Subject: Pass-through chambers for our cleanroom walls

Hello,

We build cleanrooms for electronics and device makers. Staff need to hand boxes and closed wafer carriers through the wall without walking through the gowning room and without losing room pressure. We need a wall-mounted pass-through chamber with a glazed door at each end, the two doors interlocked. We expect to fit about 200 a year.

It goes into a framed opening 930 mm wide and 930 mm high, in walls from 100 to 300 mm thick. The gap round it must be covered on both wall faces, with fixings for M6 or 1/4 inch screws into the framing. On the clean side, with the door shut, nothing may stand out more than 120 mm from the wall. We lift chambers in by hand, so please keep each one to 90 kg. A sill in the opening carries it afterwards.

The largest box is 750 mm in each direction and weighs 20 kg. Each door must open at least 120°, so that a trolley can stand square to the opening.

While one door is open the other must stay shut and on its seal, even if somebody pulls its handle with 150 N. People will also tug at a door that they have forgotten to unlatch. There is no electricity at these openings. Working a door should take no more than 50 N by hand. The clean room runs up to 20 Pa above the corridor, and a shut door must seal against that.

Everything is wiped with 70% isopropanol, at 15 to 49 °C, so we want no open seams that hold dirt. Some of the goods are sensitive to static: the windows must not hold a charge, and we need a point for our earth wire.

Regards,
Facilities projects

**Design reasoning**

**What the opening and the box leave**

The opening is 930 mm and the box 750 mm. A 914 mm square shell leaves 16 mm for shims and for hinges on one outside wall, whose knuckles stand out 10 mm. The depth is also 914 mm, which takes the box with room to spare.

The other loads are small. At 20 Pa a 890 x 910 mm door sees 16 N. The hard cases are a 150 N pull on a locked door and the same pull on a latched one.

**A shell that passes through its own hole**

A welded tube frame with panels would be stiff, but it has many seams to clean. I fold the shell from 2 mm steel, with rims turned in at both ends for the doors to seal on. Going to 3 mm would add 26 kg (3.34 m² x 1 mm x 7.85), too much for a chamber that is lifted in by hand. One wrapped blank would be over 3.6 m long, so there are two L-shaped halves, welded at opposite corners and ground flush.

The outside flange measures 990 mm, so two fixed flanges could never go through a 930 mm hole. One flange is welded on, with its wall side 50.8 mm behind the clean end. The other is four angles and four corner plates, bolted together round the shell after it is in the wall. It slides to the far wall face, so one product suits every wall thickness.

**Doors that stay flat on soft foam**

A sliding door would drag along its seal. Hinged doors press squarely on it and leave the opening free.

Each door is a shallow pan of 1.5 mm steel. An M4 thread gets only two turns in that sheet, and the seal would bow a bare pan. A welded frame of 16 x 10 mm steel bar is therefore bonded inside. It holds the threads for hinges and retainer, and the latch screws pass through it.

The pane is 6 mm static-dissipative PVC. Glass of the same size would weigh 10.6 kg instead of 5.9 kg. Conductive tape carries charge from the pane to the frame, and from there it runs through hinges and shell to an M5 earth stud.

The seal is an 8 x 6 mm strip of extra-soft urethane foam, squeezed to 4 mm. At 10 kPa its 28,300 mm² push back with 283 N. A firmer or wider strip would raise the latch force directly.

**Latching at two heights with one hand**

About half the seal force, 141 N, falls on the free edge. One central latch would leave 455 mm of door unsupported above and below it. Two latches 457 mm apart leave 227 mm, and the even push of the seal then bends the stile's ends about a seventh as much.

One square bar joins both levers as a parallelogram. Lifting it turns them 60° and swings their noses down out of the catches. The bar pivots 72 mm from the lever's axis and the nose bears at 23 mm, so the hand has a three-to-one advantage. An acetal glide in each nose rides up a 3.5 mm ramp on the catch, which covers the 2 mm of seal squeeze.

The catches stand on the rim beside the door. The rim there is 34 mm wide instead of 25 mm, because it carries both catch and seal.

**An interlock without power**

I could link the handles, but they sit outside the seal and the linkage would have to pass through the shell. Sensing the doors themselves keeps everything inside, under one capped stainless cover on the latch-side wall.

Each door carries a striker, a steel tongue that pushes an 8 mm rod inward as the door shuts. The rod's far end holds the opposite door's hook clear. When the door opens, a spring moves the rod out 12 mm and another swings the hook through the opposite striker's eye. The hook starts to move after 1 mm and is home after 6 mm.

A pull on the locked door runs through striker, hook, pivot post and cover into the shell. The hook's face is undercut, so the pull draws it in and the spring carries none of it. With the latches lifted the seal pushes too, so a 150 N pull on the handle puts about 240 N (145 + 95) on the hook. The most stressed strip of the striker then sees about 145 MPa. The door gives 0.8 mm at the hook, which leaves 1.2 mm of the 2 mm squeeze there.

The hook is long (84.8 mm) and the drive pin holds it clear on an arm of only 12 mm, so sideways play at the pin grows up to 7.1 times at the tip. The guides leave the rod 0.3 mm of play, so up to 2.1 mm there, and slots set each striker sideways by ±2.5 mm.

**Making 200 a year**

- Sheet parts are laser cut and folded, which needs little tooling. Apart from the hinge curls, they ask for one bend radius per thickness, corner reliefs, and holes clear of the bends. Shell, flanges and door pans are mild steel with powder coat. Hinges, strikers and cover are stainless.
- Latch bases are milled from brass and chromed. At 800 a year a casting die isn't justified. Levers are laser-cut steel, ground to 5.5 mm so that their end play holds.
- Hooks are phosphor bronze and guides acetal, so both run dry on stainless.
- Panes are routed, and bars, foam and guides are sawn to length. Rods, pivot screws and hook posts are turned, catches and end caps milled.
- Standard screws, clinch nuts and studs, shaft collars, shim washers and grooved pins are bought.

**Order of assembly**

1. Press in nuts and studs, weld the shell halves and the fixed flange, and coat.
2. Weld and coat the door pans, then bond in the bar frames.
3. Fit setting blocks, tape, pane, retainer and seal, then strikers and latch bases.
4. Build the interlock in its cover on the bench and fix it inside the shell as a unit.
5. Hang the doors, fit levers, bars and catches, and set the strikers.
6. Bolt on the loose flange, which the installer takes off and refits, as with the corridor door.

**Check against the brief**

- Opening 930 mm: met. Shell and hinge knuckles measure 924 mm across. With the shell centred, both flanges lap the framing by at least 29 mm. Their 7 mm holes take either screw, but they sit only 11 mm from the framing's edge, so the shell must be shimmed central.
- Walls of 100 to 300 mm: the fit is met, since the loose flange can slide about 800 mm. Carrying it on the sill alone is missed: the chamber's middle lies 406 mm behind the clean wall face, beyond all these walls, so it tips. The flange fixings are to be tested for that, and brackets under the overhang, clear of the loose flange, must be up before the chamber is lifted in.
- Projection of 120 mm: met, at 106 mm over the handle (50.8 + 55.5).
- Mass of 90 kg: missed, at 99 kg. The bar frames in the doors weigh 8.7 kg, and I keep them for the seal and the threads. So the corridor door must be lifted in apart, which leaves under 89 kg (99 - 5.9 - 8.7 / 2), and its striker set on site. The miss stays open until the buyer says whether lifting in two parts will do.
- Box of 750 mm: met. The clear opening is 864 mm high and 838 mm wide at the interlock cover. Boxes must be lifted over a 23 mm rim.
- Box of 20 kg: carried, at about 18 MPa (0.287 x 250 / 2²) against a yield of at least 140 MPa, but the floor is a single 2 mm sheet. I estimate 4 to 6 mm of sag at 250 N where no sill lies below.
- Door swing of 120°: met; on the clean side the handle still clears the wall at 180°, by 24 mm (50.8 + 2 x 14.35 - 55.5).
- One door at a time, against 150 N: met by the geometry once the first door is about 6 mm open. The pull is to be tested, also at the end of the bar, where it twists the door and could lift a corner off its seal; if it does, the door needs a stiffer frame or a second hook. If both are pulled at the same instant, a second step on each hook stops them about 6.6 mm ajar, and shutting one frees the other. That misses the brief, as both are off their seals; I ask the buyer whether it may stand. The hooks are moved by springs, so a broken spring would leave a door unlocked. Their fatigue life must be worked out before release, and any spring that falls short redesigned.
- Tug on a latched door: at 150 N the lever sees 180 MPa at most (150 x 72 / 60.5), half its yield strength; the whole latch is to be tested.
- No electricity: met.
- Hand force of 50 N: to be tested; I estimate 40 N to unlatch.
- Seal at 20 Pa: to be tested.
- Isopropanol: the metals, PVC, acetal and EPDM stand wiping. The urethane seal isn't shown to, as the alcohol can swell it; it is to be tested, and changed for an EPDM foam if it fails, with the hand force then tested on that foam. The sealant is a neutral-cure silicone, which stands wiping too, in a low-volatile grade, because the vapours of common silicone can harm electronic parts. Its grip on the powder coat is to be tested.
- No open seams: met at the shell and doors, with welds ground flush and sealant round each retainer. Missed at the interlock cover, whose edges are only bolted to the wall and whose two mouths stay open, under the hinges, latch bases, catches and strikers, which are only screwed on, and at the loose flange, which is bolted together 1 mm clear of the shell. Those edges need a bead of sealant, to be cut at each service; the buyer must say whether the mouths may stay open.
- 15 to 49 °C: met for the pane, which grows 1.7 mm from 20 to 49 °C and has 3 mm of room. How well the squeezed seal springs back after long use at 49 °C is to be tested.
- Static: earth stud provided; resistance from pane to stud to be tested.

**What comes next**

None of these points is settled in the model that follows. All three, the springs' fatigue life and the tests named above hold up its release.

1. Size the wall supports for a loaded chamber.
2. Try hanging a door in the wall, interlock included.
3. Get the buyer's three answers.

design.py (build123d, millimetres) builds the pieces and their assembly, and ends with product, the parts list, where each made piece names the folder of its shop programs. Its other words: bodies: what moves as one, the first standing still; joins: how the copies of a body hold; joints: a tree, each at 0 in the pose drawn; stops: copies that meet at the end of a range; loops: pins that close a linkage; followers: pushed along until they touch; springs: their two ends; order: each copy with the way it comes from, and how far; show: about six seconds of the product at work; stands: false if it is held, hung or bolted down; mounted: what a wall, door or bench holds; carries: the load of its use; yearly: how many are made in a year; spec: the ratings, loads, sizes and flows of such a product. Part 1 of 2:

FILE: design.py
"""Wall-mounted cleanroom pass-through chamber with two glazed, interlocked doors."""
from math import cos, radians, tan

from build123d import *


# Shell
SIZE, WALL, RIM, LATCH_RIM = 914, 2, 25, 34
SHEET = 1.5  # doors and housing; bent at a radius of one thickness
SEAM = 0.2  # left open at folded corners for the weld
HALF = SIZE / 2
FLAT = HALF - 2 * WALL
EARTH_X, EARTH_Y = 444, 400  # earth stud, low on the rear rim

# Wall flanges
FLANGE, FLANGE_T, SETBACK, FLANGE_HOLE, FLANGE_PITCH = 38, 3, 50.8, 7, 288
LOOSE_HALF, LOOSE_FLANGE, LOOSE_LEG = HALF + 1, 36, 20  # four angles, bolted together round the shell once it is in the wall
CORNER_ARM, CORNER_STUD = 16, 7  # from a corner of its opening to the end of the corner plate, and to the stud

# Doors; each end of the shell has its own axes: x toward the latches, z out of the rim
DOOR_W, DOOR_H, DOOR_X, STILE = 890, 910, -10, 51
WINDOW_W, WINDOW_H = DOOR_W - 2 * STILE, DOOR_H - 2 * STILE
PANE, PANE_R, PANE_GAP = 6, 6, 3  # the gap to the cores lets the pane grow
BLOCK_L, BLOCK_W, BLOCK_XS = 80, 8, (-300, 300)  # setting blocks under the pane
TAPE_W, TAPE, TAPE_FITTED = 10, 3, 2
GASKET_W, GASKET, GASKET_FITTED = 8, 6, 4
CAVITY = PANE + 2 * TAPE_FITTED
DOOR_T = CAVITY + 2 * SHEET
BACK, FACE = GASKET_FITTED, GASKET_FITTED + DOOR_T
RETAINER_W, RETAINER_H = DOOR_W - 5, DOOR_H - 5
GASKET_OUT, GASKET_RIGHT = FLAT - 3, DOOR_X + RETAINER_W / 2  # its outer edge on three sides, and at the latches
CORE_W, CORE_LEFT, CORE_RIGHT, CORE_TOP = 16, -437, 412, 437  # flat bars inside the door, and their centre lines
CORE_X, CORE_SPAN = (CORE_LEFT + CORE_RIGHT) / 2, CORE_RIGHT - CORE_LEFT
RAIL_SCREWS = (-212, 0, 212)
STILE_SCREWS, CORNER_SCREWS = [i * CORE_TOP / 2 for i in range(-2, 3)], (-CORE_TOP, CORE_TOP)
LABEL_W, LABEL_H, LABEL_R, LABEL_T, LABEL_AT = 82, 38, 3, 0.2, (-358, 380)

# Hinges
HINGE_YS, HINGE_L, HINGE_SCREWS = (-410, 0, 410), 50, (-12.5, 12.5)
LEAF, PIN_D, PIN_HEAD, PIN_HEAD_T, PIN_LEAD, KNUCKLE_PLAY = 2.5, 5, 7, 1, 0.3, 0.3
KNUCKLE = (HINGE_L + KNUCKLE_PLAY) / 5
WALL_CURL, DOOR_CURL = PIN_D / 2, (PIN_D + KNUCKLE_PLAY) / 2
AXIS_X, AXIS_Z = -HALF - LEAF - WALL_CURL, FACE - DOOR_CURL
WALL_REACH, DOOR_REACH, LEAF_EDGE = 28.5, CORE_LEFT - AXIS_X, 10  # from the pin to the screws, and beyond them
DOOR_SWING = 240  # until the door meets the flange; built in, the wall comes first
HINGE_SCREW_YS = [y + s for y in HINGE_YS for s in HINGE_SCREWS]

# Lift latches
LATCH_YS, PIVOT_X, LIFT = (228.5, -228.5), 421, 60
BASE_X, BASE_H, BASE_T, BASE_R, LUG = (-37, 13), 32, 11, 3, 6
BASE_SCREWS, BASE_TAP, BAR_TAP = [(CORE_RIGHT - PIVOT_X, v) for v in (-10, 10)], 8.2, 12
HUB, NOSE, NOSE_L, SHANK_L, ARM, TAIL_L = 12, 5, 32, 40, 72, 100
BOSS = 10  # round the eye behind the bar
LEVER_PLATE, LEVER_T = 6, 5.5  # ground on both faces, so that the end play holds
PIVOT_BORE, PIVOT_D, PIVOT_M, WASHER_D, WASHER_T, END_PLAY = 12, 11.9, 8, 18, 1.5, 0.15
HEAD_D, HEAD_T, HEAD_R, SOCKET, SOCKET_DEPTH = 16, 3, 2, 5, 4
SHOULDER, THREAD_L, RELIEF_D, RELIEF_L = LEVER_T + WASHER_T + END_PLAY, 10.5, 6.4, 2
GLIDE_X, GLIDE_T, GLIDE_FLAT, GLIDE_HOLE, GLIDE_SHANK, GLIDE_L = 23, 2, 6, 4, 4.08, 5
THREAD_LEAD = (PIVOT_M - RELIEF_D) / 2
BAR, BAR_L, BAR_R = 19, 475, 1
LEVER_Z = FACE + BASE_T + WASHER_T
BAR_Z = LEVER_Z + LEVER_T + WASHER_T
CATCH_X, CATCH_W, CATCH_L, CATCH_FOOT, CATCH_SCREWS = 445, 12, 52, 20, (-20, 20)
FINGER, FINGER_L, CATCH_POST, CATCH_R = 5, 14, 5, 3
RAMP, RAMP_L = 3.5, 13  # draws the door onto its gasket

# Interlock
HOUSING_L, HOUSING_H, HOUSING_D, HOUSING_W = 894, 44, 49, 76
STUDS = [(i * 292, z) for i in (-1.5, -0.5, 0.5, 1.5) for z in (-30, 30)]
ROOM = HOUSING_H / 2 - SHEET
HOOK_T, STRIKER_T, STRIKER_R, STRIKER_WASHER = 3, 3, 4, 0.8
STRIKER_X, STRIKER_Y, STRIKER_SCREWS = CORE_RIGHT, 10, (-16, 16)
FOOT_X, FOOT_L, ADJUST = (-20, 8), 48, 5  # slots set the tongue sideways to its hook once the door hangs
TONGUE_X, NECK_W, NECK_L, TONGUE_W, TONGUE_L = 416.5, 10, 14, 27, 52
EYE, EYE_W = (23, 46), 11
ROD_X, ROD_Y, ROD_D, ROD_FLAT, ROD_CHAMFER, STROKE = 418, 6.5, 8, 21, 0.5, 12
CRANK, POST_IN, POST_D, POST_L, POST_TAP, SWING = 11, 126, 11, 2 * ROOM - 0.2, 8, 12
BORE, JOURNAL, POST_CHAMFER = 8, 7.92, 0.5
LOCK_PLAY = 0.8  # a locked door gives this much, and stays on its gasket
HOOK_REACH = POST_IN + BACK - EYE[1] + LOCK_PLAY
TOOTH_X, TOOTH_STEP, UNDERCUT = (-8.5, -16, -20.5), 6, 13  # throat, step and tip from the post
DRIVE_D, DRIVE_RIDGES, DRIVE_IN, DRIVE_END = 3, 3.08, 12, 5
DWELL, LOCKED = 1, 6  # stroke at which the far hook starts to move, and is home
OVERTRAVEL = 4  # free stroke inward, for a slammed door
POST_X, HOOK_Y = ROD_X + CRANK, ROD_Y - 0.3 - HOOK_T
HOOK_MID = HOOK_Y + HOOK_T / 2
CLIP_D, CLIP_T, CLIP_GROOVE, CLIP_Y = 7, 0.9, 0.95, HOOK_Y + HOOK_T + 0.15  # DIN 6799
ROD_TIP = BACK - TONGUE_L
ROD_L = SIZE + ROD_TIP - POST_IN - DRIVE_IN + DRIVE_END
COLLAR_L, SPRING_D, SPRING_WIRE, SPRING_FITTED, SPRING_FREE = 8, 11, 0.9, 33, 60
HOOK_SPRING_D, HOOK_WIRE, HOOK_FITTED, HOOK_FREE, HOOK_ARM, HOOK_SEAT = 8, 0.9, 32, 42, 16, 12
GUIDE_W, GUIDE_H, GUIDE_T, GUIDE_X = 42, 37, 16, 13
GUIDE_BORE, GUIDE_SCREWS, GUIDE_TAP = 8.3, (12, 22), 12
CAP_T, CAP_PLAY, MOUTH_W, MOUTH_H, MOUTH_R, FUNNEL = 10, 0.4, 10, TONGUE_W + 6, 3.5, 1
MOUTH_X, MOUTH_Y = TONGUE_X + 1, STRIKER_Y + (NECK_W - TONGUE_W) / 2  # the tongue swings in on an arc
CAP_Y = (HOUSING_L - CAP_T) / 2
POCKET_D, POCKET = 8.5, 4  # seats a hook spring
STOP_IN = POST_IN + HOOK_SEAT + HOOK_FITTED - POCKET + GUIDE_T  # from the rim to the face that stops the collar
SEAT_IN = STOP_IN + STROKE + COLLAR_L + SPRING_FITTED
COLLAR_IN = STOP_IN + STROKE + COLLAR_L / 2
DOG_D, DOG_L, DOG_HOLE = 2.5, 2, 2.6  # the dog of the collar's set screw sits in a cross hole of the rod
GUIDE_YS = sorted(side * (HALF - s) for side in (-1, 1) for s in (STOP_IN - GUIDE_T / 2, SEAT_IN + GUIDE_T / 2))

# Holes as (u, v, diameter)
CLEAR, CLINCH, PITCH = {4: 4.5, 5: 5.5}, {4: 5.4, 5: 6.4}, {4: 0.7, 5: 0.8, 8: 1}
WALL_HINGE_HOLES = [(side * (HALF + AXIS_Z - WALL_REACH), y, CLINCH[5]) for side in (-1, 1) for y in HINGE_SCREW_YS]
STUD_HOLES = [(y, z, 5) for y, z in STUDS]
CORNER_HOLES = [(side * (LOOSE_HALF - CORNER_STUD), LOOSE_FLANGE / 2, 5) for side in (-1, 1)]
CATCH_HOLES = [(CATCH_X, y + s, CLINCH[4]) for y in LATCH_YS for s in CATCH_SCREWS]
DOOR_HINGE_HOLES = [(CORE_LEFT, y, CLEAR[5]) for y in HINGE_SCREW_YS]
BASE_HOLES = [(PIVOT_X + u, y + v, CLEAR[4]) for y in LATCH_YS for u, v in BASE_SCREWS]
STRIKER_HOLES = [(STRIKER_X, STRIKER_Y + s, CLEAR[4]) for s in STRIKER_SCREWS]
FRAME_HOLES = DOOR_HINGE_HOLES + BASE_HOLES + STRIKER_HOLES
RETAINER_HOLES = [(x, y, CLEAR[4]) for x, y in [(CORE_LEFT, y) for y in STILE_SCREWS] + [(CORE_RIGHT, y) for y in CORNER_SCREWS]
                  + [(CORE_X + x, y) for x in RAIL_SCREWS for y in CORNER_SCREWS]]
RAIL_CORE_HOLES = [(0, v, 4) for v in RAIL_SCREWS]
HINGE_CORE_HOLES = [(0, v, 4) for v in STILE_SCREWS] + [(0, v, 5) for v in HINGE_SCREW_YS]
LATCH_CORE_HOLES = [(0, v, 4) for v in CORNER_SCREWS] + [(0, v, d) for _, v, d in BASE_HOLES + STRIKER_HOLES]
POST_HOLES = [(POST_X, side * (HALF - POST_IN), CLEAR[4]) for side in (-1, 1)]
GUIDE_HOLES = [(ROD_X + s, y, CLEAR[4]) for y in [*GUIDE_YS, -CAP_Y] for s in GUIDE_SCREWS]
TOP_GUIDE_HOLES = [(ROD_X + s, CAP_Y, CLEAR[4]) for s in GUIDE_SCREWS]

ON, UNDER = (Align.CENTER, Align.CENTER, Align.MIN), (Align.CENTER, Align.CENTER, Align.MAX)


def outline(*points):
    with BuildSketch() as sketch:
        with BuildLine():
            Polyline(*points, close=True)
        make_face()
    return sketch.sketch


def span(u0, u1, v0, v1):
    return outline((u0, v0), (u1, v0), (u1, v1), (u0, v1))


def circles(holes):
    with BuildSketch() as sketch:
        for u, v, d in holes:
            with Locations((u, v)):
                Circle(d / 2)
    return sketch.sketch


def bend(centre, radius, t, start, sweep=90):
    with BuildSketch() as section:
        with BuildLine():
            inner, outer = (CenterArc(centre, r, start, sweep) for r in (radius, radius + t))
            Line(inner @ 0, outer @ 0)
            Line(inner @ 1, outer @ 1)
        make_face()
    return section.sketch


def shell_half(side_rim, far_rim, wall_holes, rim_holes=()):
    """Two walls with a mitred rim at each end."""
    lip, inner = FLAT - SEAM, HALF - RIM  # mitres and corner reliefs are welded shut and ground; the weld metal is left out
    with BuildPart() as half:
        with BuildSketch(Plane.XZ):
            add(span(-FLAT, HALF, HALF - WALL, HALF))
            add(bend((-FLAT, FLAT), WALL, WALL, 90))
            add(span(-HALF, WALL - HALF, WALL - HALF, FLAT))
        extrude(amount=FLAT)
        with BuildSketch(Plane.YZ):
            add(bend((-FLAT, FLAT), WALL, WALL, 90))
        with BuildSketch():
            add(bend((-FLAT, -FLAT), WALL, WALL, 180))
        extrude(amount=lip, both=True)
        with BuildSketch(Plane.XZ.offset(HALF)):
            add(outline((-lip, FLAT), (side_rim - HALF + SEAM, inner), (HALF - far_rim - SEAM, inner), (lip, FLAT)))
            add(outline((-FLAT, -lip), (side_rim - HALF, SEAM - inner), (side_rim - HALF, inner - SEAM), (-FLAT, lip)))
            if rim_holes:
                add(circles(rim_holes), rotation=180, mode=Mode.SUBTRACT)
        extrude(amount=-WALL)
        mirror(about=Plane.XZ)
        with BuildSketch(Plane.YZ.offset(-HALF)):
            add(circles(wall_holes))
        extrude(amount=WALL, mode=Mode.SUBTRACT)
    return half.part


def make_upper_shell():
    return shell_half(RIM, LATCH_RIM, WALL_HINGE_HOLES)


def make_lower_shell():
    with BuildPart() as shell:
        add(shell_half(LATCH_RIM, RIM, STUD_HOLES, CATCH_HOLES))
        with Locations(Pos(-EARTH_X, HALF, EARTH_Y) * Rot(-90, 0, 0)):
            Hole(5 / 2, WALL)
    return shell.part


def flange_face(half, root, width):
    with BuildSketch() as face:
        add(outline((-half - root, root), (half + root, root), (half + width, width), (-half - width, width)))
        with Locations((0, width / 2)), GridLocations(FLANGE_PITCH, 0, 4, 1):
            Circle(FLANGE_HOLE / 2, mode=Mode.SUBTRACT)  # for M6 or 1/4 inch wall fasteners
    return face.sketch


def make_fixed_flange():
    with BuildPart() as strip:
        with BuildSketch(Plane.XZ):
            add(flange_face(HALF, 0, FLANGE))
        extrude(amount=-FLANGE_T)
    return strip.part


def make_loose_flange():
    root = 2 * WALL
    with BuildPart() as angle:
        with BuildSketch(Plane.YZ):
            add(bend((root, root), WALL, WALL, 180))
            add(span(root, LOOSE_LEG, 0, WALL))
        extrude(amount=LOOSE_HALF, both=True)
        with BuildSketch(Plane.XZ):
            add(flange_face(LOOSE_HALF, root, LOOSE_FLANGE))
            add(circles(CORNER_HOLES), mode=Mode.SUBTRACT)
        extrude(amount=-WALL)
    return angle.part


def make_corner_plate():  # joins two angles of the loose flange and covers their mitre
    root, width = 2 * WALL, LOOSE_FLANGE
    with BuildPart() as plate:
        with BuildSketch():
            add(outline((SEAM, SEAM), (root, SEAM), (root, -CORNER_ARM), (width, -CORNER_ARM), (width, width),
                        (-CORNER_ARM, width), (-CORNER_ARM, root), (SEAM, root)))
            with Locations((-CORNER_STUD, width / 2), (width / 2, -CORNER_STUD)):
                Circle(CLEAR[5] / 2, mode=Mode.SUBTRACT)
        extrude(amount=WALL)
    return plate.part


def make_door_frame():  # its corners are welded shut and ground; the weld metal is left out
    """A shallow pan, face up."""
    with BuildPart() as frame:
        with Locations((DOOR_X, 0)):
            Box(DOOR_W, DOOR_H, DOOR_T, align=UNDER)
        fillet(frame.edges().group_by(Axis.Z)[-1], 2 * SHEET)
        with BuildPart(mode=Mode.SUBTRACT) as hollow:
            with Locations((DOOR_X, 0, -SHEET)):
                Box(DOOR_W - 2 * SHEET, DOOR_H - 2 * SHEET, DOOR_T, align=UNDER)
            fillet(hollow.edges().group_by(Axis.Z)[-1], SHEET)
        with Locations((DOOR_X, 0)):
            Box(WINDOW_W, WINDOW_H, DOOR_T, mode=Mode.SUBTRACT)
            with GridLocations(DOOR_W, DOOR_H, 2, 2):  # corner reliefs
                Box(4 * SHEET, 4 * SHEET, 4 * SHEET, mode=Mode.SUBTRACT)
                Box(2 * (SHEET + SEAM), 2 * (SHEET + SEAM), 2 * DOOR_T, mode=Mode.SUBTRACT)
        extrude(circles(FRAME_HOLES), -SHEET, mode=Mode.SUBTRACT)
    return frame.part


def core_bar(length, holes):  # four make the welded frame that stiffens a door and takes its screws
    with BuildPart() as bar:
        Box(CORE_W, length, CAVITY, align=ON)
        extrude(circles(holes), CAVITY, mode=Mode.SUBTRACT)
    return bar.part


def make_rail_core():
    return core_bar(CORE_SPAN - CORE_W, RAIL_CORE_HOLES)


def make_hinge_core():
    return core_bar(2 * CORE_TOP + CORE_W, HINGE_CORE_HOLES)


def make_latch_core():
    return core_bar(2 * CORE_TOP + CORE_W, LATCH_CORE_HOLES)


def make_retainer():  # closes the back of the door and carries the gasket
    with BuildPart() as retainer:  # the seam round it is filled with sealant, which is left out
        with BuildSketch():
            with Locations((DOOR_X, 0)):
                RectangleRounded(RETAINER_W, RETAINER_H, 1)
                Rectangle(WINDOW_W, WINDOW_H, mode=Mode.SUBTRACT)
            add(circles(RETAINER_HOLES + BASE_HOLES + STRIKER_HOLES), mode=Mode.SUBTRACT)
        extrude(amount=SHEET)
    return retainer.part


def rounded_plate(w, h, r, t):
    with BuildPart() as plate:
        with BuildSketch():
            RectangleRounded(w, h, r)
        extrude(amount=t)
    return plate.part


def make_pane():  # static-dissipative grade of PVC
    return rounded_plate(CORE_SPAN - CORE_W - 2 * PANE_GAP, 2 * CORE_TOP - CORE_W - 2 * PANE_GAP, PANE_R, PANE)


def make_label():
    return rounded_plate(LABEL_W, LABEL_H, LABEL_R, LABEL_T)


def soft_strip(length, width, t):  # self-adhesive, at its free thickness
    with BuildPart() as strip:
        Box(length, width, t)
    return strip.part


def make_setting_block():  # 80 Shore A; two carry a pane
    return soft_strip(BLOCK_L, BLOCK_W, PANE_GAP)


def make_rail_tape():  # conductive, so that the pane drains to a bare strip of the frame
    return soft_strip(WINDOW_W, TAPE_W, TAPE)


def make_stile_tape():
    return soft_strip(WINDOW_H + 2 * TAPE_W, TAPE_W, TAPE)


def make_rail_gasket():
    return soft_strip(GASKET_OUT + GASKET_RIGHT - 2 * GASKET_W, GASKET_W, GASKET)


def make_stile_gasket():
    return soft_strip(2 * GASKET_OUT, GASKET_W, GASKET)


def hinge_leaf(curl, reach, knuckles):
    """The pin lies along y, the leaf along +x."""
    outer = curl + LEAF
    with BuildPart() as leaf:
        with BuildSketch(*[Plane.XZ.offset((2 * i + 1 - knuckles) * KNUCKLE) for i in range(knuckles)]):
            add(bend((0, 0), curl, LEAF, 0, 270))
            add(span(0, outer + 1, -outer, -curl))
        extrude(amount=(KNUCKLE - KNUCKLE_PLAY) / 2, both=True)
        with BuildSketch(Plane.XY.offset(-outer)) as plate:
            add(span(outer + 1, reach + LEAF_EDGE, -HINGE_L / 2, HINGE_L / 2))
            fillet(plate.vertices().group_by(Axis.X)[-1], 1.5)
            add(circles([(reach, y, CLEAR[5]) for y in HINGE_SCREWS]), mode=Mode.SUBTRACT)
        extrude(amount=LEAF)
    return leaf.part


def make_wall_leaf():
    return hinge_leaf(WALL_CURL, WALL_REACH, 3)


def make_door_leaf():
    return hinge_leaf(DOOR_CURL, DOOR_REACH, 2)


def round_bar(d, length, bore=0):
    with BuildPart() as bar:
        Cylinder(d / 2, length, align=ON)
        if bore:
            Hole(bore / 2)
    return bar.part


def make_hinge_pin(peened=True):  # headed wire; its tail is peened over once it is in the hinge
    tail = PIN_HEAD if peened else PIN_D
    with BuildPart() as pin:
        Cylinder(PIN_D / 2, HINGE_L, align=ON)
        Cylinder(tail / 2, PIN_HEAD_T * (PIN_HEAD / tail) ** 2, align=UNDER)
        with Locations((0, 0, HINGE_L)):
            Cylinder(PIN_HEAD / 2, PIN_HEAD_T, align=ON)
        rims = pin.edges().group_by(Axis.Z)
        chamfer(rims[-1] if peened else rims[0] + rims[-1], PIN_LEAD)
    return pin.part


def lug_points():
    """The lever rests on this lug, and its nose meets the slanted end at full lift."""
    def nose_edge(y):
        return (-y - NOSE / cos(radians(LIFT))) / tan(radians(LIFT)), y
    return [(BASE_X[0], -HUB), (BASE_X[0] + 12, -HUB), nose_edge(-HUB - 1), nose_edge(-BASE_H / 2), (BASE_X[0], -BASE_H / 2)]


def make_front_latch_base():
    with BuildPart() as base:
        with BuildSketch() as plan:
            add(span(*BASE_X, -BASE_H / 2, BASE_H / 2))
            fillet(plan.vertices(), BASE_R)
        extrude(amount=BASE_T)
        with BuildSketch(Plane.XY.offset(BASE_T)):
            add(outline(*lug_points()))
            add(plan.sketch, mode=Mode.INTERSECT)
        extrude(amount=LUG)
        Hole(PIVOT_M / 2)
        with Locations(*BASE_SCREWS):
            Cylinder(4 / 2, BASE_TAP, align=ON, mode=Mode.SUBTRACT)
        with Locations(Pos(0, BASE_H / 2, BASE_T / 2) * Rot(-90, 0, 0)):
            Hole(4 / 2, BASE_H / 2)  # for the set screw that locks the pivot
    return base.part


def make_rear_latch_base():
    return mirror(make_front_latch_base(), Plane.XZ)


def make_latch_lever(t=LEVER_T):
    with BuildPart() as lever:
        with BuildSketch() as plan:
            add(span(-TAIL_L, NOSE_L, -NOSE, NOSE))
            fillet(plan.vertices(), 3)
            add(outline((0, HUB), (-SHANK_L, HUB), (-ARM, BOSS), (-ARM, -BOSS), (-SHANK_L, -HUB), (0, -HUB)))
            add(circles([(0, 0, 2 * HUB), (-ARM, 0, 2 * BOSS)]))
            corners = plan.vertices().group_by(Axis.X)
            fillet(corners[2] + corners[-3], 3)
        extrude(amount=t)
        with Locations((0, 0), (-ARM, 0)):
            Hole(PIVOT_BORE / 2)
        with Locations((GLIDE_X, 0)):
            Hole(GLIDE_HOLE / 2)
    return lever.part


def glide_points():
    shank, rim = GLIDE_SHANK / 2, GLIDE_T - (NOSE - GLIDE_FLAT / 2) * RAMP / RAMP_L
    return [(shank - 0.3, -GLIDE_L), (shank, 0.8 - GLIDE_L), (shank, 0), (NOSE, 0), (NOSE, rim), (GLIDE_FLAT / 2, GLIDE_T)]


def make_latch_glide():  # sits in the lever's nose and rides up the catch, so that no metal rubs there
    with BuildPart() as glide:
        with BuildSketch(Plane.XZ):
            add(outline((0, -GLIDE_L), *glide_points(), (0, GLIDE_T)))
        revolve(axis=Axis.Z)
    return glide.part


def make_pivot_screw():
    """Its shoulder seats at z = 0, so that the lever stays free when it is tight."""
    with BuildPart() as screw:
        with BuildSketch(Plane.XZ) as section:
            add(outline((0, -THREAD_L), (RELIEF_D / 2, -THREAD_L), (PIVOT_M / 2, THREAD_LEAD - THREAD_L), (PIVOT_M / 2, 0),
                        (PIVOT_D / 2, 0), (PIVOT_D / 2, SHOULDER), (HEAD_D / 2, SHOULDER), (HEAD_D / 2, SHOULDER + HEAD_T),
                        (0, SHOULDER + HEAD_T)))
            fillet(section.vertices().group_by(Axis.Y)[-1].sort_by(Axis.X)[-1], HEAD_R)
            with Locations((RELIEF_D, -RELIEF_L / 2)):
                SlotOverall(RELIEF_D, RELIEF_L, mode=Mode.SUBTRACT)  # round-bottomed thread relief
        revolve(axis=Axis.Z)
        with BuildSketch(Plane.XY.offset(SHOULDER + HEAD_T)):
            RegularPolygon(SOCKET / 2, 6, major_radius=False)
        extrude(amount=-SOCKET_DEPTH, mode=Mode.SUBTRACT)
        with Locations((0, 0, SHOULDER + HEAD_T)):
            Hole(SOCKET / 2, SOCKET_DEPTH + 1)  # chip room
    return screw.part


def make_handle_bar():
    with BuildPart() as bar:
        Box(BAR, BAR_L, BAR, align=ON)
        fillet(bar.edges().filter_by(Axis.Y), BAR_R)
        with Locations(*[(0, y) for y in LATCH_YS]):
            Cylinder(PIVOT_M / 2, BAR_TAP, align=ON, mode=Mode.SUBTRACT)
    return bar.part


def catch_points():
    seat, throat, end = LEVER_Z + LEVER_T + GLIDE_T, NOSE + CATCH_R, CATCH_L / 2
    return [(-end, 0), (end, 0), (end, CATCH_FOOT), (throat + CATCH_POST, CATCH_FOOT), (throat + CATCH_POST, seat + FINGER),
            (-FINGER_L, seat + FINGER), (-FINGER_L, seat + RAMP), (RAMP_L - FINGER_L, seat), (throat, seat),
            (throat, CATCH_FOOT), (-end, CATCH_FOOT)]


def make_catch():
    """Its finger points along -y, which is downward when fitted."""
    with BuildPart() as catch:
        with BuildSketch(Plane.YZ) as side:
            add(outline(*catch_points()))
            fillet(side.vertices().filter_by(lambda v: v.Y > 0 and abs(v.X + FINGER_L) > 1), CATCH_R)
            fillet(side.vertices().filter_by(lambda v: abs(v.X + FINGER_L) < 1), 0.6)
        extrude(amount=CATCH_W / 2, both=True)
        with Locations(*[(0, y) for y in CATCH_SCREWS]):
            Hole(CLEAR[4] / 2)
    return catch.part


def make_striker():  # the tongue's end presses this door's rod, its eye takes the hook
    inner, top = TONGUE_X - STRIKER_X - STRIKER_T / 2, NECK_W / 2
    root, knee = inner - STRIKER_R, -STRIKER_T - STRIKER_R
    with BuildPart() as striker:
        with BuildSketch() as foot:
            add(span(*FOOT_X, -FOOT_L / 2, FOOT_L / 2))
            fillet(foot.vertices(), 2)
            add(span(root - STRIKER_T / 2, FOOT_X[1], -top - STRIKER_T, top + STRIKER_T), mode=Mode.SUBTRACT)
            with Locations(*[(0, y) for y in STRIKER_SCREWS]):
                SlotCenterToCenter(ADJUST, CLEAR[4], mode=Mode.SUBTRACT)
        extrude(amount=-STRIKER_T)
        with BuildSketch(Plane.XZ):
            add(span(FOOT_X[0], root, -STRIKER_T, 0))
            add(bend((root, knee), STRIKER_R, STRIKER_T, 0))
        extrude(amount=top, both=True)
        with BuildSketch(Plane.YZ.offset(inner)) as tongue:
            add(outline((top, knee), (-top, knee), (-top, -NECK_L), (top - TONGUE_W, -NECK_L - 6),
                        (top - TONGUE_W, -TONGUE_L), (top, -TONGUE_L)))
            fillet(tongue.vertices().filter_by(lambda v: v.Y < knee - 1), 3)
            with Locations((HOOK_MID - STRIKER_Y, -sum(EYE) / 2)):
                RectangleRounded(EYE_W, EYE[1] - EYE[0], 0.5, mode=Mode.SUBTRACT)
        extrude(amount=STRIKER_T)
    return striker.part


def make_interlock_housing():
    """A hat section whose flanges lie on the wall at x = 0."""
    crown, top = -HOUSING_D, HOUSING_H / 2
    with BuildPart() as housing:
        with BuildSketch(Plane.XZ):
            add(span(crown, crown + SHEET, 0, ROOM - SHEET))
            add(bend((crown + 2 * SHEET, ROOM - SHEET), SHEET, SHEET, 90))
            add(span(crown + 2 * SHEET, -2 * SHEET, ROOM, top))
            add(bend((-2 * SHEET, top + SHEET), SHEET, SHEET, 270))
            add(span(-SHEET, 0, top + SHEET, HOUSING_W / 2))
        extrude(amount=HOUSING_L / 2, both=True)
        mirror(about=Plane.XY)
        with BuildSketch(Plane.YZ), Locations(*STUDS):
            Circle(CLEAR[5] / 2)
        extrude(amount=-SHEET, mode=Mode.SUBTRACT)
        extrude(Pos(WALL - HALF) * circles(POST_HOLES), top, both=True, mode=Mode.SUBTRACT)
        extrude(Pos(WALL - HALF) * circles(GUIDE_HOLES), -top, mode=Mode.SUBTRACT)
        extrude(Pos(WALL - HALF) * circles(TOP_GUIDE_HOLES), top, mode=Mode.SUBTRACT)
    return housing.part


def make_hook():
    """In its locking position. The tooth's root holds a shut door on its gasket, and its tip catches one that has begun
    to open. Both faces are undercut against a pull, and the back is a lead-in."""
    def opened(u, v):
        return Vector(u, v).rotate(Axis.Z, -SWING)

    def face(u, back=0):
        return u, (TONGUE_X - STRIKER_T / 2 - POST_X - u) * tan(radians(UNDERCUT)) - HOOK_REACH - back
    throat, step, tip = TOOTH_X
    land = face(tip, TOOTH_STEP + 2)
    nose = land[1] + tip - throat
    tooth = [face(throat), face(step), face(step, TOOTH_STEP), face(tip, TOOTH_STEP), land, (throat, nose), (-2, nose), (2, -HOOK_REACH)]
    seat = [opened(HOOK_ARM + u, HOOK_SEAT + v) for u, v in ((5.5, -8), (5.5, 0), (2, 0), (2, 6), (-2, 6), (-2, 0), (-26, 0))]
    finger = [(-CRANK, 26.5), (-15, 26.5), (-16, 12), (-7, -10)]
    cam = [opened(-CRANK, DRIVE_IN - OVERTRAVEL), opened(1 - CRANK, DRIVE_IN - OVERTRAVEL), opened(6 - CRANK, 30), (-CRANK, 30),
           (-CRANK, DRIVE_IN + LOCKED), opened(-CRANK, DRIVE_IN + DWELL)]
    with BuildPart() as hook:
        with BuildSketch() as plan:
            add(outline(*tooth, (8, -10), *seat, *finger))
            fillet(plan.vertices(), 0.8)
            with BuildSketch(mode=Mode.SUBTRACT):
                add(outline(*cam))
                offset(amount=DRIVE_D / 2)
        extrude(amount=HOOK_T)
        Hole(BORE / 2)
    return hook.part


def make_hook_post():
    with BuildPart() as post:
        with Locations((0, 0, -ROOM)):
            Cylinder(JOURNAL / 2, POST_L, align=ON)
            Cylinder(POST_D / 2, ROOM + HOOK_Y, align=ON)
        rims = post.edges().group_by(Axis.Z)
        chamfer(rims[0] + rims[-1], POST_CHAMFER)
        with BuildSketch(Plane.XZ):
            add(span(CLIP_D / 2, BORE, CLIP_Y, CLIP_Y + CLIP_GROOVE))
        revolve(axis=Axis.Z, mode=Mode.SUBTRACT)
        with Locations(Pos(0, 0, POST_L - ROOM), Pos(0, 0, -ROOM) * Rot(180, 0, 0)):
            Hole(4 / 2, POST_TAP)
    return post.part


def make_rod():  # its tip is at x = 0; the far door's hook lies along the flat
    with BuildPart() as rod:
        with BuildSketch(Plane.YZ):
            Circle(ROD_D / 2)
        extrude(amount=ROD_L)
        chamfer(rod.edges().sort_by(Axis.X)[0], ROD_CHAMFER)
        with Locations((ROD_L, 0)):
            Box(2 * ROD_FLAT, 2 * ROD_D, ROD_D, align=ON, mode=Mode.SUBTRACT)
        with Locations((ROD_L - DRIVE_END, 0)):
            Hole(DRIVE_D / 2)
        with Locations(Pos(COLLAR_IN + ROD_TIP, -ROD_D / 2) * Rot(90, 0, 0)):
            Hole(DOG_HOLE / 2)
    return rod.part


def make_rod_guide():
    with BuildPart() as guide:
        with Locations((GUIDE_X, 0, -ROOM)):
            Box(GUIDE_W, GUIDE_T, GUIDE_H, align=ON)
        with Locations(Plane.XZ), Locations((0, -ROD_Y), (0, ROD_Y)):
            Hole(GUIDE_BORE / 2)
        with Locations(*[(x, 0, -ROOM) for x in GUIDE_SCREWS]):
            Cylinder(4 / 2, GUIDE_TAP, align=ON, mode=Mode.SUBTRACT)
        with Locations(Rot(90, 0, 0), Rot(-90, 0, 0)), Locations((CRANK + HOOK_ARM, HOOK_MID, GUIDE_T / 2)):
            Hole(POCKET_D / 2, POCKET)
    return guide.part


def make_end_cap():  # closes the housing, keeps hands off the rod and leads the tongue in
    wall = HALF - WALL - ROD_X
    with BuildPart() as cap:
        with BuildSketch() as plan:
            add(span(wall - HOUSING_D + SHEET + CAP_PLAY, wall - CAP_PLAY, -ROOM, ROOM - CAP_PLAY))
            fillet(plan.vertices(), SHEET)
            with Locations((MOUTH_X - ROD_X, MOUTH_Y)):
                RectangleRounded(MOUTH_W, MOUTH_H, MOUTH_R, mode=Mode.SUBTRACT)
        extrude(amount=-CAP_T)
        chamfer(cap.faces().sort_by(Axis.Z)[-1].inner_wires()[0].edges(), FUNNEL)
        with Locations(*[Pos(x, -ROOM, -CAP_T / 2) * Rot(90, 0, 0) for x in GUIDE_SCREWS]):
            Hole(4 / 2, GUIDE_TAP)
    return cap.part


def make_rod_spring():
    return round_bar(SPRING_D, SPRING_FITTED, SPRING_D - 2 * SPRING_WIRE)


def make_hook_spring():
    return round_bar(HOOK_SPRING_D, HOOK_FITTED, HOOK_SPRING_D - 2 * HOOK_WIRE)


def make_stop_collar():  # DIN 705 A
    with BuildPart() as collar:
        add(round_bar(2 * ROD_D, COLLAR_L, ROD_D))
        with Locations(Pos(ROD_D, 0, COLLAR_L / 2) * Rot(0, 90, 0)):
            Hole(4 / 2, ROD_D)
    return collar.part


def make_drive_pin():
    with BuildPart() as pin:
        Cylinder(DRIVE_D / 2, ROD_D, align=ON)
        Cylinder(DRIVE_RIDGES / 2, ROD_D / 2, align=ON)
    return pin.part


def make_button_screw(d, length):  # ISO 7380; set with a thread locker that also seals it
    with BuildPart() as screw:
        with BuildSketch(Plane.XZ):
            with BuildLine():
                edge = Polyline((0.38 * d, 0.55 * d), (0, 0.55 * d), (0, -length), (d / 2, -length), (d / 2, 0),
                                (0.95 * d, 0), (0.95 * d, 0.08 * d))
                RadiusArc(edge @ 0, edge @ 1, d)
            make_face()
        revolve(axis=Axis.Z)
        with BuildSketch(Plane.XY.offset(0.2 * d)):
            RegularPolygon(0.3 * d, 6, major_radius=False)
        extrude(amount=d, mode=Mode.SUBTRACT)
    return screw.part


def make_clinch_nut(d, body):
    with BuildPart() as nut:
        Cylinder(body / 2, 2, align=ON)
        Cylinder(CLINCH[d] / 2, 0.9, align=UNDER)
        Hole(d / 2)
    return nut.part


def make_dome_nut(d, flats):  # DIN 1587
    with BuildPart() as nut:
        with BuildSketch():
            RegularPolygon(flats / 2, 6, major_radius=False)
        extrude(amount=0.8 * d)
        Cylinder(flats / 2 - 0.2, 2 * d, align=ON)
        fillet(nut.edges().sort_by(Axis.Z)[-1], flats / 2 - 0.4)
        Cylinder(d / 2, 1.2 * d, align=ON, mode=Mode.SUBTRACT)
    return nut.part


def make_set_screw(length, dog=0):  # M4, ISO 4026 or, with a dog, ISO 4028
    with BuildPart() as screw:
        Cylinder(4 / 2, length - dog, align=UNDER)
        Cylinder(DOG_D / 2, length, align=UNDER)
        with BuildSketch():
            RegularPolygon(1, 6, major_radius=False)
        extrude(amount=-2, mode=Mode.SUBTRACT)
    return screw.part


# Places. The rear end is the front end turned over about x.
FLIP, UPRIGHT, TO_WALL = Rot(180, 0, 0), Rot(-90, 0, 0), Rot(0, 90, 0)
MID = Pos(0, 0, HALF + FLANGE)
FRONT, REAR = ENDS = [MID * Rot(turn, 0, 0) * Pos(0, 0, HALF) for turn in (90, -90)]
FIXED = MID * Pos(0, SETBACK - FLANGE_T - HALF, 0)
LOOSE = FIXED * Pos(0, FLANGE_T, HALF - LOOSE_HALF)  # parked behind the fixed flange
ANGLES = [LOOSE * Rot(0, a, 0) * Pos(0, 0, LOOSE_HALF) for a in (0, 90, 180, 270)]
CORNER_STUDS = [angle * Pos(u, 0, v) * UPRIGHT for angle in ANGLES for u, v, _ in CORNER_HOLES]
EARTH = REAR * Pos(EARTH_X, EARTH_Y)
HINGES = [end * Pos(AXIS_X, y, AXIS_Z) for end in ENDS for y in HINGE_YS]
LATCHES = [end * Pos(PIVOT_X, y) for end in ENDS for y in LATCH_YS]
RODS = [end * Pos(ROD_X, -ROD_Y) for end in ENDS]
POSTS = [end * Pos(POST_X, 0, -POST_IN) * UPRIGHT for end in ENDS]
HOOK_SEATS = [post * Pos(HOOK_ARM, HOOK_SEAT, HOOK_MID) * UPRIGHT for post in POSTS]
PANE_Z = BACK + SHEET + TAPE_FITTED
TAPES = [end * Pos(DOOR_X, 0, z) for end in ENDS for z in (PANE_Z + PANE + TAPE_FITTED / 2, PANE_Z - TAPE_FITTED / 2)]
BLOCKS = [end * Pos(CORE_X + x, down * (CORE_TOP - (CORE_W + PANE_GAP) / 2), PANE_Z + PANE / 2) * UPRIGHT
          for end, down in zip(ENDS, (-1, 1)) for x in BLOCK_XS]
GASKETS = [end * Pos((GASKET_RIGHT - GASKET_OUT) / 2, 0, BACK - GASKET / 2) for end in ENDS]


def both_ends(holes, z):
    return [end * Pos(u, v, z) for end in ENDS for u, v, *_ in holes]


def opposite(middles, apart, turn):
    return [middle * Rot(0, 0, turn + a) * Pos(0, apart / 2) for middle in middles for a in (0, 180)]


def at(places, piece):
    return [place * piece for place in places]

if __name__ == "__main__":
    m5x8, m4x8, m4x12 = make_button_screw(5, 8), make_button_screw(4, 8), make_button_screw(4, 12)
    m5_nut, pivot_screw, washer = make_clinch_nut(5, 8.7), make_pivot_screw(), round_bar(WASHER_D, WASHER_T, PIVOT_BORE + 0.1)
    m4x20, stud, dome_nut = make_button_screw(4, 20), round_bar(5, 8), make_dome_nut(5, 8)
    assembly = Compound(children=[
        MID * FLIP * Rot(0, 0, 180) * make_lower_shell(),  # Lower shell-1
        MID * make_upper_shell(),  # Upper shell-1
        *at([FIXED * Rot(0, a, 0) * Pos(0, 0, HALF) for a in (0, 90, 180, 270)], make_fixed_flange()),  # Fixed flange
        *at(ANGLES, make_loose_flange()),  # Loose flange
        *at([p * Pos(LOOSE_HALF, 2 * WALL) * Rot(90, 0, 0) for p in ANGLES], make_corner_plate()),  # Corner plate
        *at(CORNER_STUDS, stud),  # Corner stud
        *at([p * Pos(0, 0, 2 * WALL) for p in CORNER_STUDS], dome_nut),  # Corner nut
        EARTH * Pos(0, 0, -WALL) * stud,  # Earth stud-1
        EARTH * round_bar(10, 1, 5.3),  # Earth washer-1
        EARTH * Pos(0, 0, 1) * dome_nut,  # Earth nut-1
        *at([p * Pos(0, 0, FACE) for p in ENDS], make_door_frame()),  # Door frame
        *at([p * Pos(CORE_LEFT, 0, BACK + SHEET) for p in ENDS], make_hinge_core()),  # Hinge core
        *at([p * Pos(CORE_RIGHT, 0, BACK + SHEET) for p in ENDS], make_latch_core()),  # Latch core
        *at([p * Pos(CORE_X, y, BACK + SHEET) * Rot(0, 0, 90) for p in ENDS for y in CORNER_SCREWS], make_rail_core()),  # Rail core
        *at(opposite(TAPES, WINDOW_H + TAPE_W, 0), make_rail_tape()),  # Rail tape
        *at(opposite(TAPES, WINDOW_W + TAPE_W, 90), make_stile_tape()),  # Stile tape
        *at(BLOCKS, make_setting_block()),  # Setting block
        *at([p * Pos(CORE_X, 0, PANE_Z) for p in ENDS], make_pane()),  # Pane
        FRONT * Pos(*LABEL_AT, PANE_Z + PANE) * make_label(),  # Label-1
        *at([p * Pos(0, 0, BACK) for p in ENDS], make_retainer()),  # Retainer
        *at([p * FLIP for p in both_ends(RETAINER_HOLES, BACK)], m4x8),  # Retainer screw
        *at(opposite(GASKETS, 2 * GASKET_OUT - GASKET_W, 0), make_rail_gasket()),  # Rail gasket
        *at(opposite(GASKETS, GASKET_OUT + GASKET_RIGHT - GASKET_W, 90), make_stile_gasket()),  # Stile gasket
        *at([p * TO_WALL * FLIP for p in HINGES], make_wall_leaf()),  # Wall leaf
        *at([p * FLIP for p in HINGES], make_door_leaf()),  # Door leaf
        *at([p * Pos(0, -HINGE_L / 2) * UPRIGHT for p in HINGES], make_hinge_pin()),  # Hinge pin
        *at([p * TO_WALL * FLIP * Pos(WALL_REACH, y, -WALL_CURL) for p in HINGES for y in HINGE_SCREWS], m5x8),  # Wall leaf screw
        *at([p * TO_WALL * Pos(WALL_REACH, y, WALL_CURL + LEAF + WALL) for p in HINGES for y in HINGE_SCREWS], m5_nut),  # Wall nut
        *at(both_ends(DOOR_HINGE_HOLES, FACE + LEAF), make_button_screw(5, 12)),  # Door leaf screw
        *at([p * Pos(0, 0, FACE) for p in LATCHES[:2]], make_front_latch_base()),  # Front latch base
        *at([p * Pos(0, 0, FACE) for p in LATCHES[2:]], make_rear_latch_base()),  # Rear latch base
        *at([p * FLIP for p in both_ends(BASE_HOLES, BACK)], m4x20),  # Base screw
        *at([p * Pos(0, 0, LEVER_Z) for p in LATCHES], make_latch_lever()),  # Latch lever
        *at([p * Pos(GLIDE_X, 0, LEVER_Z + LEVER_T) for p in LATCHES], make_latch_glide()),  # Latch glide
        *at([p * Pos(0, 0, FACE + BASE_T) for p in LATCHES], washer),  # Thrust washer
        *at([p * Pos(-ARM, 0, BAR_Z) * FLIP for p in LATCHES], washer),  # Thrust washer
        *at([p * Pos(0, 0, FACE + BASE_T) for p in LATCHES], pivot_screw),  # Pivot screw
        *at([p * Pos(-ARM, 0, BAR_Z) * FLIP for p in LATCHES], pivot_screw),  # Pivot screw
        *at([Pos((p * Pos(0, 0, FACE + BASE_T / 2)).position) * Pos(0, 0, BASE_H / 2) for p in LATCHES], make_set_screw(12)),  # Lock screw
        *at([p * Pos(PIVOT_X - ARM, 0, BAR_Z) for p in ENDS], make_handle_bar()),  # Handle bar
        *at([p * Pos(CATCH_X, y) * Rot(0, 0, a) for p, a in zip(ENDS, (0, 180)) for y in LATCH_YS], make_catch()),  # Catch
        *at(both_ends(CATCH_HOLES, CATCH_FOOT), make_button_screw(4, 25)),  # Catch screw
        *at([p * FLIP for p in both_ends(CATCH_HOLES, -WALL)], make_clinch_nut(4, 7.9)),  # Rim nut
        *at([p * Pos(STRIKER_X, STRIKER_Y, BACK) for p in ENDS], make_striker()),  # Striker
        *at([p * FLIP for p in both_ends(STRIKER_HOLES, BACK - STRIKER_T)], round_bar(9, STRIKER_WASHER, 4.3)),  # Striker washer
        *at([p * FLIP for p in both_ends(STRIKER_HOLES, BACK - STRIKER_T - STRIKER_WASHER)], make_dome_nut(4, 7)),  # Striker nut
        *at(both_ends(STRIKER_HOLES, FACE), m4x20),  # Striker screw
        MID * Pos(HALF - WALL, 0, 0) * make_interlock_housing(),  # Interlock housing-1
        *at([MID * Pos(HALF, y, z) * TO_WALL * FLIP for y, z in STUDS], stud),  # Housing stud
        *at([MID * Pos(HALF - WALL - SHEET, y, z) * TO_WALL * FLIP for y, z in STUDS], dome_nut),  # Dome nut
        *at([MID * Pos(ROD_X, y) for y in GUIDE_YS], make_rod_guide()),  # Rod guide
        *at([MID * Pos(x, y, -HOUSING_H / 2) * FLIP for x, y, _ in GUIDE_HOLES], m4x12),  # Guide screw
        *at([MID * Pos(x, y, HOUSING_H / 2) for x, y, _ in TOP_GUIDE_HOLES], m4x12),  # Guide screw
        *at([p * Pos(ROD_X, 0, HOUSING_L / 2 - HALF) for p in ENDS], make_end_cap()),  # End cap
        *at([p * Pos(0, 0, ROD_TIP) * TO_WALL * UPRIGHT for p in RODS], make_rod()),  # Rod
        *at([p * Pos(0, -ROD_D / 2, POST_IN + DRIVE_IN - SIZE) * UPRIGHT for p in RODS], make_drive_pin()),  # Drive pin
        *at([p * Pos(0, 0, -SEAT_IN) for p in RODS], make_rod_spring()),  # Rod spring
        *at([p * Pos(0, 0, SPRING_FITTED - SEAT_IN) for p in RODS], make_stop_collar()),  # Stop collar
        *at([p * Pos(ROD_D, 0, -COLLAR_IN) * TO_WALL for p in RODS], make_set_screw(6, DOG_L)),  # Set screw
        *at(POSTS, make_hook_post()),  # Hook post
        *at([p * Pos(0, 0, HOOK_Y) * Rot(0, 0, SWING) for p in POSTS], make_hook()),  # Hook
        *at(HOOK_SEATS, make_hook_spring()),  # Hook spring
        *at([p * Pos(0, 0, CLIP_Y) for p in POSTS], round_bar(14, CLIP_T, CLIP_D)),  # Hook clip
        *at([p * Rot(a, 0, 0) * Pos(0, 0, HOUSING_H / 2) for p in POSTS for a in (0, 180)], m4x8),  # Post screw
    ])


def named(name, *numbers):
    return [f"{name}-{n}" for n in numbers]


def batch(name, count, index=0):
    """The copies of one piece at the front (index 0) or the rear (1)."""
    return named(name, *range(index * count + 1, (index + 1) * count + 1))


def point(place, *xyz):
    return list((place * Pos(*xyz)).position)


def put(copies, way, travel=40):
    return {"put": copies, "from": way, "travel": travel}


def made(material, finish, *names, **more):
    return {name: {"folder": name.lower().replace(" ", "_"), "material": material, "finish": finish, **more} for name in names}


def thread(d, start, end, male=False):
    return {"male": male, "d": d, "pitch": PITCH[d], "from": start, "to": end}


def bought(standard, *names, **more):
    return {name: {"bought": standard, "material": "stainless steel 304", "finish": "stainless steel", **more} for name in names}


RIGHT, LEFT, FORE, AFT, UP, DOWN = [1, 0, 0], [-1, 0, 0], [0, -1, 0], [0, 1, 0], [0, 0, 1], [0, 0, -1]
bodies = {"shell": [], "loose flange": batch("Loose flange", 4) + batch("Corner plate", 4) + batch("Corner stud", 8) + batch("Corner nut", 8)}
THICKEST_WALL = SIZE - SETBACK - LOOSE_LEG + AXIS_Z - WALL_REACH - LEAF_EDGE
joints = [{"name": "wall thickness", "type": "slide", "on": "shell", "moves": "loose flange",  # the installer screws it to the wall
           "at": point(ANGLES[0], 0, 0, 0), "axis": AFT, "range": [0, THICKEST_WALL]}]
joins = [["Upper shell-1", "Lower shell-1", "weld"],  # TIG, ground flush
         *[[f"Fixed flange-{n}", f"{half} shell-1", "weld"] for n, half in enumerate(("Upper", "Lower", "Lower", "Upper"), 1)],
         *[[f"Fixed flange-{n}", f"Fixed flange-{n % 4 + 1}", "weld"] for n in (1, 2, 3, 4)],
         *[[insert, f"Loose flange-{i + 1}", "press"] for i in range(4) for insert in batch("Corner stud", 2, i)],
         *[[nut, "Upper shell-1", "press"] for nut in batch("Wall nut", 12)],
         *[[insert, "Lower shell-1", "press"] for insert in batch("Rim nut", 8) + batch("Housing stud", 8) + ["Earth stud-1"]],
         *[[f"Hinge pin-{n}", f"Wall leaf-{n}", "stake"] for n in range(1, 7)],
         ["Label-1", "Pane-1", "glue"]]
stops = [{"joint": "wall thickness", "at": 0, "between": ["Loose flange-1", "Fixed flange-1"]},
         {"joint": "wall thickness", "at": THICKEST_WALL, "between": ["Loose flange-4", "Wall leaf-5"]}]
loops, followers, springs, rod_steps, hook_steps, door_steps, flange_steps = [], [], [], [], [], [], []

for i, way in enumerate((UP, RIGHT, DOWN, LEFT)):
    flange_steps += [{"group": f"angle {i + 1}", "steps": [{"put": batch("Loose flange", 1, i)}, put(batch("Corner stud", 2, i), FORE)]},
                     put([f"@angle {i + 1}"], way, 60)]

for i, (side, end, out, inward, over) in enumerate((("front", FRONT, FORE, AFT, UP), ("rear", REAR, AFT, FORE, DOWN))):
    n, far = i + 1, ("rear", "front")[i]
    door, latch, second, bar, rod, hook = (f"{side} {word}" for word in ("door", "latch", "second latch", "bar", "rod", "hook"))
    frame, pane, retainer = f"Door frame-{n}", f"Pane-{n}", f"Retainer-{n}"
    bases, levers, glides = batch(f"{side.title()} latch base", 2), batch("Latch lever", 2, i), batch("Latch glide", 2, i)
    on_door = {"Hinge core": 1, "Latch core": 1, "Rail core": 2, "Retainer screw": len(RETAINER_HOLES), "Rail tape": 4,
               "Stile tape": 4, "Rail gasket": 2, "Stile gasket": 2, "Door leaf": 3, "Door leaf screw": 6, "Base screw": 4,
               "Thrust washer": 2, "Pivot screw": 2, "Striker": 1, "Striker washer": 2, "Striker nut": 2, "Striker screw": 2,
               "Lock screw": 2, "Setting block": 2, "Label": 1 - i}
    own = {name: batch(name, count, i) for name, count in on_door.items()}
    stiles, rails = own["Hinge core"] + own["Latch core"], own["Rail core"]
    bar_washers, bar_screws = batch("Thrust washer", 2, i + 2), batch("Pivot screw", 2, i + 2)
    bodies |= {door: [frame, pane, retainer, *bases, *sum(own.values(), [])], latch: [levers[0], glides[0]], second: [levers[1], glides[1]],
               bar: [f"Handle bar-{n}", *bar_washers, *bar_screws], hook: [f"Hook-{n}"],
               rod: [f"Rod-{n}", f"Drive pin-{n}", f"Stop collar-{n}", f"Set screw-{n}"]}
    joins += [*[[stile, rail, "weld"] for stile in stiles for rail in rails],  # bevels are filled and ground flush, and drawn so
              *[[core, frame, "glue"] for core in stiles + rails],  # structural acrylic
              *[[tape, pane, "glue"] for tape in own["Rail tape"] + own["Stile tape"]],
              *[[tape, frame, "glue"] for tape in own["Rail tape"][:2] + own["Stile tape"][:2]],
              *[[strip, retainer, "glue"] for strip in own["Rail gasket"] + own["Stile gasket"]],
              *[[rail, stile, "glue"] for rail in own["Rail gasket"] for stile in own["Stile gasket"]],
              *[[block, rails[i], "glue"] for block in own["Setting block"]],
              *[[glide, lever, "press"] for glide, lever in zip(glides, levers)],
              [f"Drive pin-{n}", f"Rod-{n}", "press"]]
    joints += [
        {"name": door, "type": "hinge", "on": "shell", "moves": door, "at": point(end, AXIS_X, 0, AXIS_Z),
         "axis": (DOWN, UP)[i], "range": [0, DOOR_SWING], "after": {latch: LIFT}, "holds_by": "hand"},
        {"name": latch, "type": "hinge", "on": door, "moves": latch, "at": point(LATCHES[2 * i], 0, 0, LEVER_Z),
         "axis": AFT, "range": [0, LIFT], "holds_by": "hand"},
        {"name": second, "type": "hinge", "on": door, "moves": second, "at": point(LATCHES[2 * i + 1], 0, 0, LEVER_Z), "axis": AFT},
        {"name": bar, "type": "hinge", "on": latch, "moves": bar, "at": point(LATCHES[2 * i], -ARM, 0, LEVER_Z), "axis": AFT},
        {"name": rod, "type": "slide", "on": "shell", "moves": rod, "at": point(RODS[i], 0, 0, -STOP_IN),
         "axis": out, "range": [0, STROKE]},  # a slam can push it in by OVERTRAVEL more
        {"name": hook, "type": "hinge", "on": "shell", "moves": hook, "at": point(POSTS[i], 0, 0, HOOK_Y),
         "axis": over, "range": [-SWING, 0]}]
    stops += [{"joint": latch, "at": 0, "between": [levers[0], bases[0]]},
              {"joint": latch, "at": LIFT, "between": [levers[0], bases[0]]},
              {"joint": rod, "at": STROKE, "between": [f"Stop collar-{n}", f"Rod guide-{1 + 3 * i}"]}]
    loops += [{"between": [bar, second], "at": point(LATCHES[2 * i + 1], -ARM, 0, LEVER_Z), "axis": AFT}]
    followers += [{"joint": rod, "between": [f"Rod-{n}", f"Striker-{n}"], "toward": 1},
                  {"joint": f"{far} hook", "between": [f"Hook-{2 - i}", f"Drive pin-{n}"], "toward": -1}]
    springs += [{"copy": f"Rod spring-{n}", "from": ["shell", point(RODS[i], 0, 0, -SEAT_IN)],
                 "to": [rod, point(RODS[i], 0, 0, SPRING_FITTED - SEAT_IN)]},
                {"copy": f"Hook spring-{n}", "from": [hook, point(HOOK_SEATS[i], 0, 0, 0)],
                 "to": ["shell", point(HOOK_SEATS[i], 0, 0, HOOK_FITTED)]}]
    rod_steps += [put([f"Rod spring-{n}"], RIGHT, 60), put([f"Stop collar-{n}"], RIGHT, 60),
                  {"group": rod, "steps": [{"put": [f"Rod-{n}"]}, put([f"Drive pin-{n}"], (DOWN, UP)[i])]},
                  put([f"@{rod}"], inward, SIZE), put([f"Set screw-{n}"], RIGHT)]
    hook_steps += [put([f"Hook spring-{n}"], out, STOP_IN),
                   {"group": hook, "steps": [{"put": [f"Hook post-{n}"]}, put([f"Hook-{n}"], over), put([f"Hook clip-{n}"], RIGHT)]},
                   put([f"@{hook}"], out, STOP_IN), put([f"Post screw-{2 * n - 1}"], over), put([f"Post screw-{2 * n}"], (DOWN, UP)[i]),
                   put([f"End cap-{n}"], out), put(batch("Guide screw", 2, 4 + i), (DOWN, UP)[i])]
    door_steps += [
        {"group": bar, "steps": [{"put": [f"Handle bar-{n}"]}, *[put(c, inward) for c in (bar_washers, levers, bar_screws)], put(glides, out)]},
        {"group": f"{side} core", "steps": [{"put": stiles[:1]}, put(rails, RIGHT), put(stiles[1:], RIGHT)]},
        {"group": door, "steps": [
            {"put": [frame]},
            *[put(c, inward) for c in (
                [f"@{side} core"], own["Setting block"], own["Rail tape"][:2], own["Stile tape"][:2], [pane], own["Rail tape"][2:],
                own["Stile tape"][2:], [retainer], own["Retainer screw"], own["Rail gasket"], own["Stile gasket"], own["Striker"])],
            put(own["Striker washer"], LEFT), put(own["Striker nut"], LEFT),
            put(own["Striker screw"] + own["Label"] + bases, out), put(own["Base screw"], inward)]},
        put([f"@{door}"], out, 80)]
    for h in range(3 * i + 1, 3 * i + 4):
        door_steps += [
            {"group": f"hinge {h}", "steps": [{"put": [f"Wall leaf-{h}"]}, put([f"Door leaf-{h}"], RIGHT), put([f"Hinge pin-{h}"], over, 60)]},
            put([f"@hinge {h}"], [-1, out[1], 0], 80)]
    door_steps += [put(batch("Wall leaf screw", 6, i), LEFT), *[put(c, out, 60) for c in (
        own["Door leaf screw"], own["Thrust washer"], [f"@{bar}"], own["Pivot screw"])],
        put(own["Lock screw"], UP), put(batch("Catch", 2, i), RIGHT), put(batch("Catch screw", 4, i), out)]

product = {
    "name": "Cleanroom pass-through chamber",
    "yearly": 200,
    "pieces": {
        **made("steel DC01", "white paint", "Lower shell", "Upper shell", "Fixed flange", "Loose flange",
               "Corner plate", "Door frame", "Retainer"),  # powder; bare at threads, bonds and earthing seats
        **made("PVC", "#33383d clear", "Pane"),
        **made("PET", "#a4a7aa plastic", "Label"),
        **made("foam", "dark grey plastic", "Rail tape", "Stile tape"),
        **made("foam", "white plastic", "Rail gasket", "Stile gasket"),
        **made("stainless steel 304", "stainless steel", "Wall leaf", "Door leaf", "Catch", "Striker",
               "Interlock housing", "Rod", "Rod spring", "Hook spring"),
        **made("phosphor bronze", "bronze", "Hook"),  # runs dry on stainless without galling
        **made("rubber EPDM", "black rubber", "Setting block"),
        **made("stainless steel 304", "stainless steel", "Hinge pin", set=True),
        **made("mild steel S235", "zinc steel", "Hinge core", "Latch core", "Rail core"),
        **made("stainless steel 304", "stainless steel", "Handle bar",
               threads=[thread(PIVOT_M, [0, y, 0], [0, y, BAR_TAP]) for y in LATCH_YS]),
